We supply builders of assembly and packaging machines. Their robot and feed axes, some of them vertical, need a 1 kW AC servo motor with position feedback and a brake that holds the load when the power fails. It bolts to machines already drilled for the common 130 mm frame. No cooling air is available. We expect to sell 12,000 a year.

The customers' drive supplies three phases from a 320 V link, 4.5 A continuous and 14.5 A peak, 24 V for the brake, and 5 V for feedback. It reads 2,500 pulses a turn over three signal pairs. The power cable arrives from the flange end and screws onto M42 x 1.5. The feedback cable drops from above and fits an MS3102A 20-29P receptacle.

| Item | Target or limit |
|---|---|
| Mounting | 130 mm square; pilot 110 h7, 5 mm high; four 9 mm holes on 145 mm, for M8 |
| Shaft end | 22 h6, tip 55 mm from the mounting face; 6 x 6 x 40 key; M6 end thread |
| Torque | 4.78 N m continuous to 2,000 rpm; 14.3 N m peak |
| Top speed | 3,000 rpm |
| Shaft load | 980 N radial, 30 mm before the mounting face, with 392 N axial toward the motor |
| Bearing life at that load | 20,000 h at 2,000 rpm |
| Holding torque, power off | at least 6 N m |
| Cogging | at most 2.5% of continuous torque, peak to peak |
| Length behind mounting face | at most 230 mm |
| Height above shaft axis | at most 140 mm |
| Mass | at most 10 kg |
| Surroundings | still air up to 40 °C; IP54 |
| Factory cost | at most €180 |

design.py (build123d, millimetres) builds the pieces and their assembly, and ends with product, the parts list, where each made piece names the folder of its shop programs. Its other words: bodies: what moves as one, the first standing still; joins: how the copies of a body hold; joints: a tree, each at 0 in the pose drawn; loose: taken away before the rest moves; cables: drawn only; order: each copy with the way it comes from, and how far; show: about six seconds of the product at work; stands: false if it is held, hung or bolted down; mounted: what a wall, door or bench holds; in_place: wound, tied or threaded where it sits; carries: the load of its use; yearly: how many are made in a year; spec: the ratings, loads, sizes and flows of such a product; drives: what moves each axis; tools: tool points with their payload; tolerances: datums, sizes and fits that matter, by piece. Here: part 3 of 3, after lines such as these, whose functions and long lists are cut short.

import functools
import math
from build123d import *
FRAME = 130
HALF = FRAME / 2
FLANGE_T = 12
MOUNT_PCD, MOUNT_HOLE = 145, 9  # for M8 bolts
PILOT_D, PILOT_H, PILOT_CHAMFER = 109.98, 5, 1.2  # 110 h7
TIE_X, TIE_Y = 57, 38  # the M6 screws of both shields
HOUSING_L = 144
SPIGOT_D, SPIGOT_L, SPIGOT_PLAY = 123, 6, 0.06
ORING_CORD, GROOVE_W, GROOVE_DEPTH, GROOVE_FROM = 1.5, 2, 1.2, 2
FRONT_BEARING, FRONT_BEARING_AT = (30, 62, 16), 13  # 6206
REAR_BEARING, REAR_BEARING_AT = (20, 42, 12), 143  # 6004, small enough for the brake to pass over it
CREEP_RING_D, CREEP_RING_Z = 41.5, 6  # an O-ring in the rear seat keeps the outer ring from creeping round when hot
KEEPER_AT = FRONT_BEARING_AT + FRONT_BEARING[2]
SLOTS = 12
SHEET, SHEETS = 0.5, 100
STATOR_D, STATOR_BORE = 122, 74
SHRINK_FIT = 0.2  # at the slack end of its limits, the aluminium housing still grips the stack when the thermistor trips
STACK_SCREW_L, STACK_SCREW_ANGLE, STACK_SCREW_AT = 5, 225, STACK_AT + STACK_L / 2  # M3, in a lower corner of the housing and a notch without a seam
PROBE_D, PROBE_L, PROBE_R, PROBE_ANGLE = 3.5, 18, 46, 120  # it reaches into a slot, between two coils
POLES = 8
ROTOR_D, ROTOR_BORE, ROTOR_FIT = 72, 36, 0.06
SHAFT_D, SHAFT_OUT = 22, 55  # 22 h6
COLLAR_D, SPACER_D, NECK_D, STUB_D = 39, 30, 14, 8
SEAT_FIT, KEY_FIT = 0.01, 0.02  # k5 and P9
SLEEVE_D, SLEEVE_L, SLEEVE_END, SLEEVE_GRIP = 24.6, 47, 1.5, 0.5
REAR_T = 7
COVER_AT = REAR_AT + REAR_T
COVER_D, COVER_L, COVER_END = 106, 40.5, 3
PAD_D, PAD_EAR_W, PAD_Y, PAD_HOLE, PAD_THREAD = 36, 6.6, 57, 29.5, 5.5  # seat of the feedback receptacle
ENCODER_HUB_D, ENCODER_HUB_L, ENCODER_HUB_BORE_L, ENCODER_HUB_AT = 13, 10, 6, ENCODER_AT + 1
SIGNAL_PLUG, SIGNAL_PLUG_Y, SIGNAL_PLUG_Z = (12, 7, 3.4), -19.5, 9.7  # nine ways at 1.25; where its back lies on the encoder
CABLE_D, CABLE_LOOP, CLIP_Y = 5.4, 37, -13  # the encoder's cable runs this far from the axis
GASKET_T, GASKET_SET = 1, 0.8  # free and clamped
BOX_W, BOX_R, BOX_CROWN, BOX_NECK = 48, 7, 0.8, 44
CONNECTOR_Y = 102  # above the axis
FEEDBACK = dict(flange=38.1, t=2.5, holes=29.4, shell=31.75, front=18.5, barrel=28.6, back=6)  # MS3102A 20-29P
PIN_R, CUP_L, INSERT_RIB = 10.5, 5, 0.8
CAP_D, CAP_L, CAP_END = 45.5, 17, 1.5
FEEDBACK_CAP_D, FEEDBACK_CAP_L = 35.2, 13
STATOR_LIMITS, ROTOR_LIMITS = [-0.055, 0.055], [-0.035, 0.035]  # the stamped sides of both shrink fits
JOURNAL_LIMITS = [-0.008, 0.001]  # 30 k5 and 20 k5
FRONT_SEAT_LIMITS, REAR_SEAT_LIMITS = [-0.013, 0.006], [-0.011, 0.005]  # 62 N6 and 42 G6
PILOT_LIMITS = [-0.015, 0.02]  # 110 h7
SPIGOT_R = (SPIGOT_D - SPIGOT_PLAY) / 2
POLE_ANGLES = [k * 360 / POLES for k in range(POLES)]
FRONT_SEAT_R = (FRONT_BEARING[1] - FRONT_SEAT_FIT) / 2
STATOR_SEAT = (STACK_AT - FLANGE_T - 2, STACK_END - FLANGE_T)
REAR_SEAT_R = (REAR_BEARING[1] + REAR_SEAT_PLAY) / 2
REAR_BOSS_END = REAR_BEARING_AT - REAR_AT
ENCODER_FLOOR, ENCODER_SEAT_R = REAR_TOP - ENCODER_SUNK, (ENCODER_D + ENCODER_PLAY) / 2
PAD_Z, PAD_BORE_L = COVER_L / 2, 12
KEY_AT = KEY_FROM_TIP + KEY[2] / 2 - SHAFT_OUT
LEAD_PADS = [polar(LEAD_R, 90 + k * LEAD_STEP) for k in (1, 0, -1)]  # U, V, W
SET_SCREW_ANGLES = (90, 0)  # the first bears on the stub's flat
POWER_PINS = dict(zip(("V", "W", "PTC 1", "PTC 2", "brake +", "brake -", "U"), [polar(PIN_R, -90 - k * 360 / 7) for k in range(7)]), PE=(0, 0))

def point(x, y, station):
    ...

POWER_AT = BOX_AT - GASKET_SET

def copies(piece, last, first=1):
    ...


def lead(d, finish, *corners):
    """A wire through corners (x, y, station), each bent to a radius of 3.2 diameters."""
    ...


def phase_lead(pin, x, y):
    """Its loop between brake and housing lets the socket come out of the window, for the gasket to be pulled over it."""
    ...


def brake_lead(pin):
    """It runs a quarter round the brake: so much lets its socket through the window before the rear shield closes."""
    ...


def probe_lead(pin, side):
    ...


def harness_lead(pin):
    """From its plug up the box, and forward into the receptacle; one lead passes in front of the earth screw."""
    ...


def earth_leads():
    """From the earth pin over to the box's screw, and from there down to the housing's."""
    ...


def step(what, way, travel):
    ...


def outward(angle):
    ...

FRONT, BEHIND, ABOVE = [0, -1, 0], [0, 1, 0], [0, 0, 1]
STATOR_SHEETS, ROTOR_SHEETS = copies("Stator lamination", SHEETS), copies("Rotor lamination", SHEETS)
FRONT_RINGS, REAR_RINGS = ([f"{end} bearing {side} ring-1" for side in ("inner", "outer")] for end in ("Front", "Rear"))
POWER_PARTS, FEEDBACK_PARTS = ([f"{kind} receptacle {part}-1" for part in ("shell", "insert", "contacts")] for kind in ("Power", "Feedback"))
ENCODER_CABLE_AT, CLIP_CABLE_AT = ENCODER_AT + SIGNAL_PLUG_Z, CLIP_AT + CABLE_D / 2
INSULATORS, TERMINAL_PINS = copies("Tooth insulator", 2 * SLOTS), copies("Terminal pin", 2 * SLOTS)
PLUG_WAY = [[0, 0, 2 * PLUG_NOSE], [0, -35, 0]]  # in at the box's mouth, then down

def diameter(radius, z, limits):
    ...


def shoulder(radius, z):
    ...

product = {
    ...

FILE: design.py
    "joins": [
        *[[a, b, "weld"] for a, b in zip(STATOR_SHEETS, STATOR_SHEETS[1:])],  # laser seams along every second notch
        *[[sheet, "Housing-1", "press"] for sheet in STATOR_SHEETS],  # shrink fit
        # The wound stator is impregnated with resin, which bonds liners, insulators, coils, thermistor and cover; each liner is bonded to all the laminations
        *[[name, STATOR_SHEETS[SHEETS // 2], "glue"] for name in copies("Slot liner", SLOTS)],
        *[[name, STATOR_SHEETS[0 if k < SLOTS else -1], "glue"] for k, name in enumerate(INSULATORS)],
        *[[f"Coil-{k % SLOTS + 1}", name, "tie"] for k, name in enumerate(INSULATORS)],
        *[[name, INSULATORS[SLOTS + k // 2], "press"] for k, name in enumerate(TERMINAL_PINS)],
        *[[name, other, "solder"] for k, name in enumerate(TERMINAL_PINS) for other in (f"Coil-{k // 2 + 1}", "Connection board-1")],
        ["Thermistor-1", "Connection board-1", "glue"],
        ["End-turn cover-1", STATOR_SHEETS[-1], "glue"],
        *[[a, b, "weld"] for a, b in zip(ROTOR_SHEETS, ROTOR_SHEETS[1:])],  # laser seams along every second lip
        *[[name, "Shaft-1", "press"] for name in [*ROTOR_SHEETS, *copies("Balance plate", 2), FRONT_RINGS[0], REAR_RINGS[0], "Shaft key-1", "Rotor key-1", "Brake key-1"]],
        [FRONT_RINGS[1], "Front shield-1", "press"],
        *[[name, ROTOR_SHEETS[SHEETS // 2], "glue"] for name in copies("Magnet", POLES)],  # each is bonded to all the laminations
        ["Balance plate-1", ROTOR_SHEETS[0], "glue"],  # heat slackens the plates' press fit
        ["Balance plate-2", ROTOR_SHEETS[-1], "glue"],
        *[["Magnet band-1", name, "glue"] for name in copies("Magnet", POLES)],
        ["Bearing circlip-1", "Shaft-1", "snap"],
        ["Brake circlip-1", "Shaft-1", "snap"],
        ["Wave washer-1", "Rear shield-1", "snap"],
        ["Shaft seal-1", "Front shield-1", "press"],
        *[[f"{kind} socket-1", "Box gasket-1", "press"] for kind in ("Motor", "Brake")],
        *[[f"{kind} plug-1", f"{kind} socket-1", "snap"] for kind in ("Motor", "Brake")],
        ["Encoder plug-1", "Encoder-1", "press"],
        ["Rating plate-1", "Housing-1", "glue"],
        ["Heat label-1", "Housing-1", "glue"],
    ],
    "tolerances": {
        "Housing": {"datums": [[0, HALF - 1, 0], [SPIGOT_D / 2, 0, SPIGOT_L], [0, HALF, HOUSING_L / 2]],
                    "features": [diameter(STATOR_D / 2, sum(STATOR_SEAT) / 2, "JS6"), shoulder(HALF - 1, HOUSING_L)]},
        "Front shield": {"datums": [[0, HALF - 1, FLANGE_T], [SPIGOT_R, 0, FLANGE_T + 1], [TIE_X, TIE_Y, FLANGE_T - 1]],
                         "features": [diameter(PILOT_D / 2, -PILOT_H / 2, PILOT_LIMITS), diameter(FRONT_SEAT_R, FRONT_BEARING_AT + FRONT_BEARING[2] / 2, FRONT_SEAT_LIMITS),
                                      shoulder(FRONT_SEAT_R - 1, FRONT_BEARING_AT)]},
        "Rear shield": {"datums": [[0, HALF - 1, 0], [SPIGOT_R, 0, -1], [TIE_X, TIE_Y, REAR_T / 2]],
                        "features": [diameter(REAR_SEAT_R, REAR_BOSS_END + CREEP_RING_Z + side * GROOVE_W, REAR_SEAT_LIMITS) for side in (-1, 1)] + [shoulder(ENCODER_SEAT_R - 1, ENCODER_FLOOR)]},
        "Shaft": {"datums": [[0, COLLAR_D / 2 - 1, KEEPER_AT], [(FRONT_BEARING[0] + SEAT_FIT) / 2, 0, KEEPER_AT - 1]],
                  "features": [diameter(SHAFT_D / 2, KEY_AT, "h6"), shoulder(NECK_D / 2 - 1, ENCODER_HUB_AT),
                               *[diameter((bore + SEAT_FIT) / 2, start + width / 2, JOURNAL_LIMITS) for (bore, _, width), start in ((FRONT_BEARING, FRONT_BEARING_AT), (REAR_BEARING, REAR_BEARING_AT))]]},
        "Stator lamination": {"features": [diameter((STATOR_D + SHRINK_FIT) / 2, SHEET / 2, STATOR_LIMITS)]},
        "Rotor lamination": {"features": [diameter(ROTOR_BORE / 2, SHEET / 2, ROTOR_LIMITS)]},
    },
    "joints": [
        {"name": "shaft", "type": "hinge", "on": "frame", "moves": "rotor", "at": point(0, 0, 0), "axis": BEHIND},
        {"name": "sleeve", "type": "slide", "on": "rotor", "moves": "sleeve", "at": point(0, 0, -SHAFT_OUT), "axis": FRONT, "range": [0, SLEEVE_L + 12], "loose": True},
        {"name": "cap", "type": "slide", "on": "frame", "moves": "cap", "at": point(0, CONNECTOR_Y, POWER_AT), "axis": FRONT, "range": [0, CAP_L + 25], "loose": True},
        {"name": "feedback cap", "type": "slide", "on": "frame", "moves": "feedback cap", "at": point(0, PAD_Y, COVER_AT + PAD_Z), "axis": ABOVE, "range": [0, FEEDBACK_CAP_L + 15], "loose": True},
    ],
    "drives": [{"joint": "shaft", "by": ["Coil-1", "Magnet-1"], "rated": 4.78, "peak": 14.3, "speed": 3000 * 6, "brake": True}],
    "tools": [{"on": "Shaft-1", "at": point(0, 0, KEY_AT), "payload_kg": 100}],
    # Rails, all from the servo drive in its cabinet, which also holds the fuses, the current limit and the stop circuit (torque off, brake drops):
    #   three phases from a 320 V link, 4.5 A rated, 14.5 A peak: power pins U, V, W, 1 mm2 ETFE leads, motor plug, connection board, four coils a phase in star
    #   earth: power pin PE, which is bonded to the receptacle's shell, 1 mm2 leads and no plug, a screw of its own in the box and another on the housing
    #   24 V 0.75 A from the drive's brake output: power pins brake + and -, 0.5 mm2 leads, brake plug, brake coil
    #   the drive's thermistor input, under 2.5 V: power pins PTC 1 and 2, motor plug, thermistor
    #   5 V 20 mA and three pairs of the drive's encoder input: feedback receptacle, shielded eight-core cable, encoder plug (the ninth way takes the shield), encoder;
    #     at power-up the pairs carry U, V, W, which tell the drive the rotor's angle before the brake lifts, and after that A, B, Z
    # Each receptacle is wired to its plugs on the bench. These leads are cut 50 longer than drawn, for plugging in, and lie folded behind it
    "cables": [
        *[phase_lead(pin, *pad) for pin, pad in zip("UVW", LEAD_PADS)],
        brake_lead("brake +"),
        brake_lead("brake -"),
        probe_lead("PTC 1", -1),
        probe_lead("PTC 2", 1),
        *[harness_lead(pin) for pin in POWER_PINS if pin != "PE"],
        *earth_leads(),
        lead(CABLE_D, "black rubber", (0, SIGNAL_PLUG_Y, ENCODER_CABLE_AT), (0, -CABLE_LOOP, ENCODER_CABLE_AT), (-CABLE_LOOP, -CABLE_LOOP, CLIP_CABLE_AT),
             (-CABLE_LOOP, 2, CLIP_CABLE_AT), (0, 33, COVER_AT + PAD_Z), (0, PAD_Y + GASKET_SET - FEEDBACK["back"] - CUP_L, COVER_AT + PAD_Z)),
    ],
    "order": [
        {"group": "rotor pack", "steps": [  # stacked on a keyed mandrel, clamped and welded
            {"put": ROTOR_SHEETS[:1]},
            *[step(sheet, BEHIND, 5) for sheet in ROTOR_SHEETS[1:]]]},
        {"group": "rotor", "steps": [
            {"put": ["Shaft-1"]},
            step("Balance plate-1", BEHIND, 135),
            step("Rotor key-1", ABOVE, 15),
            step("@rotor pack", BEHIND, 135),  # heated to 300 C, it drops over the key without force and shrinks tight
            *[step(name, outward(angle), 15) for name, angle in zip(copies("Magnet", POLES), POLE_ANGLES)],
            step("Balance plate-2", BEHIND, 85),
            {"put": ["Magnet band-1"], "in_place": "wound"},
            step("Brake key-1", ABOVE, 15),
            step("Brake hub-1", BEHIND, 65),
            step("Brake circlip-1", BEHIND, 45),
            step(REAR_RINGS, BEHIND, 40),
            step("Bearing keeper-1", FRONT, 90),
            step(FRONT_RINGS, FRONT, 90),
            step("Bearing circlip-1", FRONT, 75),
            step("Front shield-1", FRONT, 90),  # warmed to 100 C, it drops over the bearing
            step(copies("Keeper screw", 4), BEHIND, 160),
            step("Shaft seal-1", FRONT, 70),
            step("Shield O-ring-1", BEHIND, 170)]},
        {"group": "rear end", "steps": [
            {"put": ["Rear shield-1"]},
            step("Wave washer-1", FRONT, 25),
            step("Bearing O-ring-1", FRONT, 15),
            step(["Brake body-1", "Brake armature-1", "Brake rotor-1"], FRONT, 20),
            step(copies("Brake screw", 4), BEHIND, 35),
            step("Shield O-ring-2", FRONT, 45),
            step("Cover O-ring-1", BEHIND, 15)]},
        {"group": "feedback receptacle", "steps": [
            {"put": ["Encoder cover-1"]},
            step("Feedback gasket-1", ABOVE, 10),
            step(FEEDBACK_PARTS, ABOVE, 20),
            step(copies("Feedback screw", 4), ABOVE, 30)]},
        {"group": "power receptacle", "steps": [
            {"put": POWER_PARTS},
            step("Power gasket-1", BEHIND, 20)]},
        {"put": STATOR_SHEETS[:1]},
        *[step(sheet, BEHIND, 5) for sheet in STATOR_SHEETS[1:]],
        step(copies("Slot liner", SLOTS), BEHIND, 60),
        step(INSULATORS[:SLOTS], FRONT, 10),
        step(INSULATORS[SLOTS:], BEHIND, 10),
        step(TERMINAL_PINS, BEHIND, 15),
        {"put": copies("Coil", SLOTS), "in_place": "wound"},
        step("Connection board-1", BEHIND, 10),

        step("Thermistor-1", BEHIND, PROBE_L + 5),
        step("End-turn cover-1", BEHIND, 20),
        step("Housing-1", BEHIND, 110),  # heated to 160 C, it drops over the stack to its shoulder
        step("Stack screw-1", outward(STACK_SCREW_ANGLE), 20),  # once the housing is cold
        step("@rotor", FRONT, 175),
        step(copies("Shield screw", 4), FRONT, 30),
        step("@rear end", BEHIND, 65),  # the brake passes over the bearing; splines, bearing seat and spigot then enter one after another
        step(copies("Shield screw", 8, 5), BEHIND, 30),
        step("Encoder hub-1", BEHIND, 15),
        *[step(name, outward(angle), 10) for name, angle in zip(copies("Hub set screw", 2), SET_SCREW_ANGLES)],
        step("Encoder-1", BEHIND, 20),
        step(copies("Encoder screw", 2), BEHIND, 25),
        step("Encoder plug-1", [0, 0, -1], 10),  # with the brake lifted, direct current from U to V and W pulls a pole into line, and the encoder stores its zero there
        step("Cable clip-1", BEHIND, 20),
        step("Clip screw-1", BEHIND, 25),
        step("@feedback receptacle", BEHIND, 30),
        step(copies("Cover screw", 4), BEHIND, 50),
        step("Earth lug-1", ABOVE, 15),
        step("Earth washer-1", ABOVE, 15),
        step("Earth screw-1", ABOVE, 25),
        step("Box gasket-1", ABOVE, 20),
        step(["Motor socket-1", "Brake socket-1"], ABOVE, 15),
        step("Connector box-1", ABOVE, 25),
        step(copies("Box screw", 4), ABOVE, 70),
        {"put": ["Brake plug-1"], "path": PLUG_WAY},
        {"put": ["Motor plug-1"], "path": PLUG_WAY},
        *[step(name, FRONT, 35) for name in (*copies("Box lug", 2), "Earth washer-2", "Box earth screw-1")],
        step("@power receptacle", FRONT, 25),
        step(copies("Power screw", 4), FRONT, 35),
        step("Earth washer-3", BEHIND, 50),
        step("Outer earth screw-1", BEHIND, 50),
        step("Shaft key-1", ABOVE, 15),
        step("Shaft sleeve-1", FRONT, 55),
        step("Dust cap-1", FRONT, 25),
        step("Feedback cap-1", ABOVE, 20),
        step("Rating plate-1", [1, 0, 0], 10),
        step("Heat label-1", [1, 0, 0], 10),
    ],
    "show": [
        {"move": {"cap": CAP_L + 25, "feedback cap": FEEDBACK_CAP_L + 15, "sleeve": SLEEVE_L + 12}, "seconds": 1},
        {"move": {"shaft": 90}, "seconds": 0.6},
        {"move": {"shaft": -90}, "seconds": 0.9},
        {"move": {"shaft": 1080}, "seconds": 2.5, "steady": True},
        {"move": {"cap": 0, "feedback cap": 0, "sleeve": 0}, "seconds": 1},
    ],
    "stands": False,
    "mounted": ["Front shield-1"],
    "carries": [{"on": ["Shaft-1"], "newtons": 980}],
    "spec": {
        "size": [FRAME, COVER_AT + COVER_L + SHAFT_OUT + SLEEVE_END, HALF + CONNECTOR_Y + BOX_W / 2 + BOX_CROWN],
        "grams": 9000,
        "volts": 230, "watts": 1000,  # the drive's three-phase output, never the mains itself, and the power at the shaft
        "ip": 54,
        "mates": [["Front shield-1", f"PCD {MOUNT_PCD}"]],
        "loads": [{"on": "Shaft-1", "newtons": 980, "way": [0, 0, -1], "at": point(0, 0, KEY_AT)}, {"on": "Shaft-1", "newtons": 392, "way": BEHIND, "at": point(0, 0, -SHAFT_OUT)},
                  {"joint": "shaft", "newton_metres": 14.3}],
    },
}
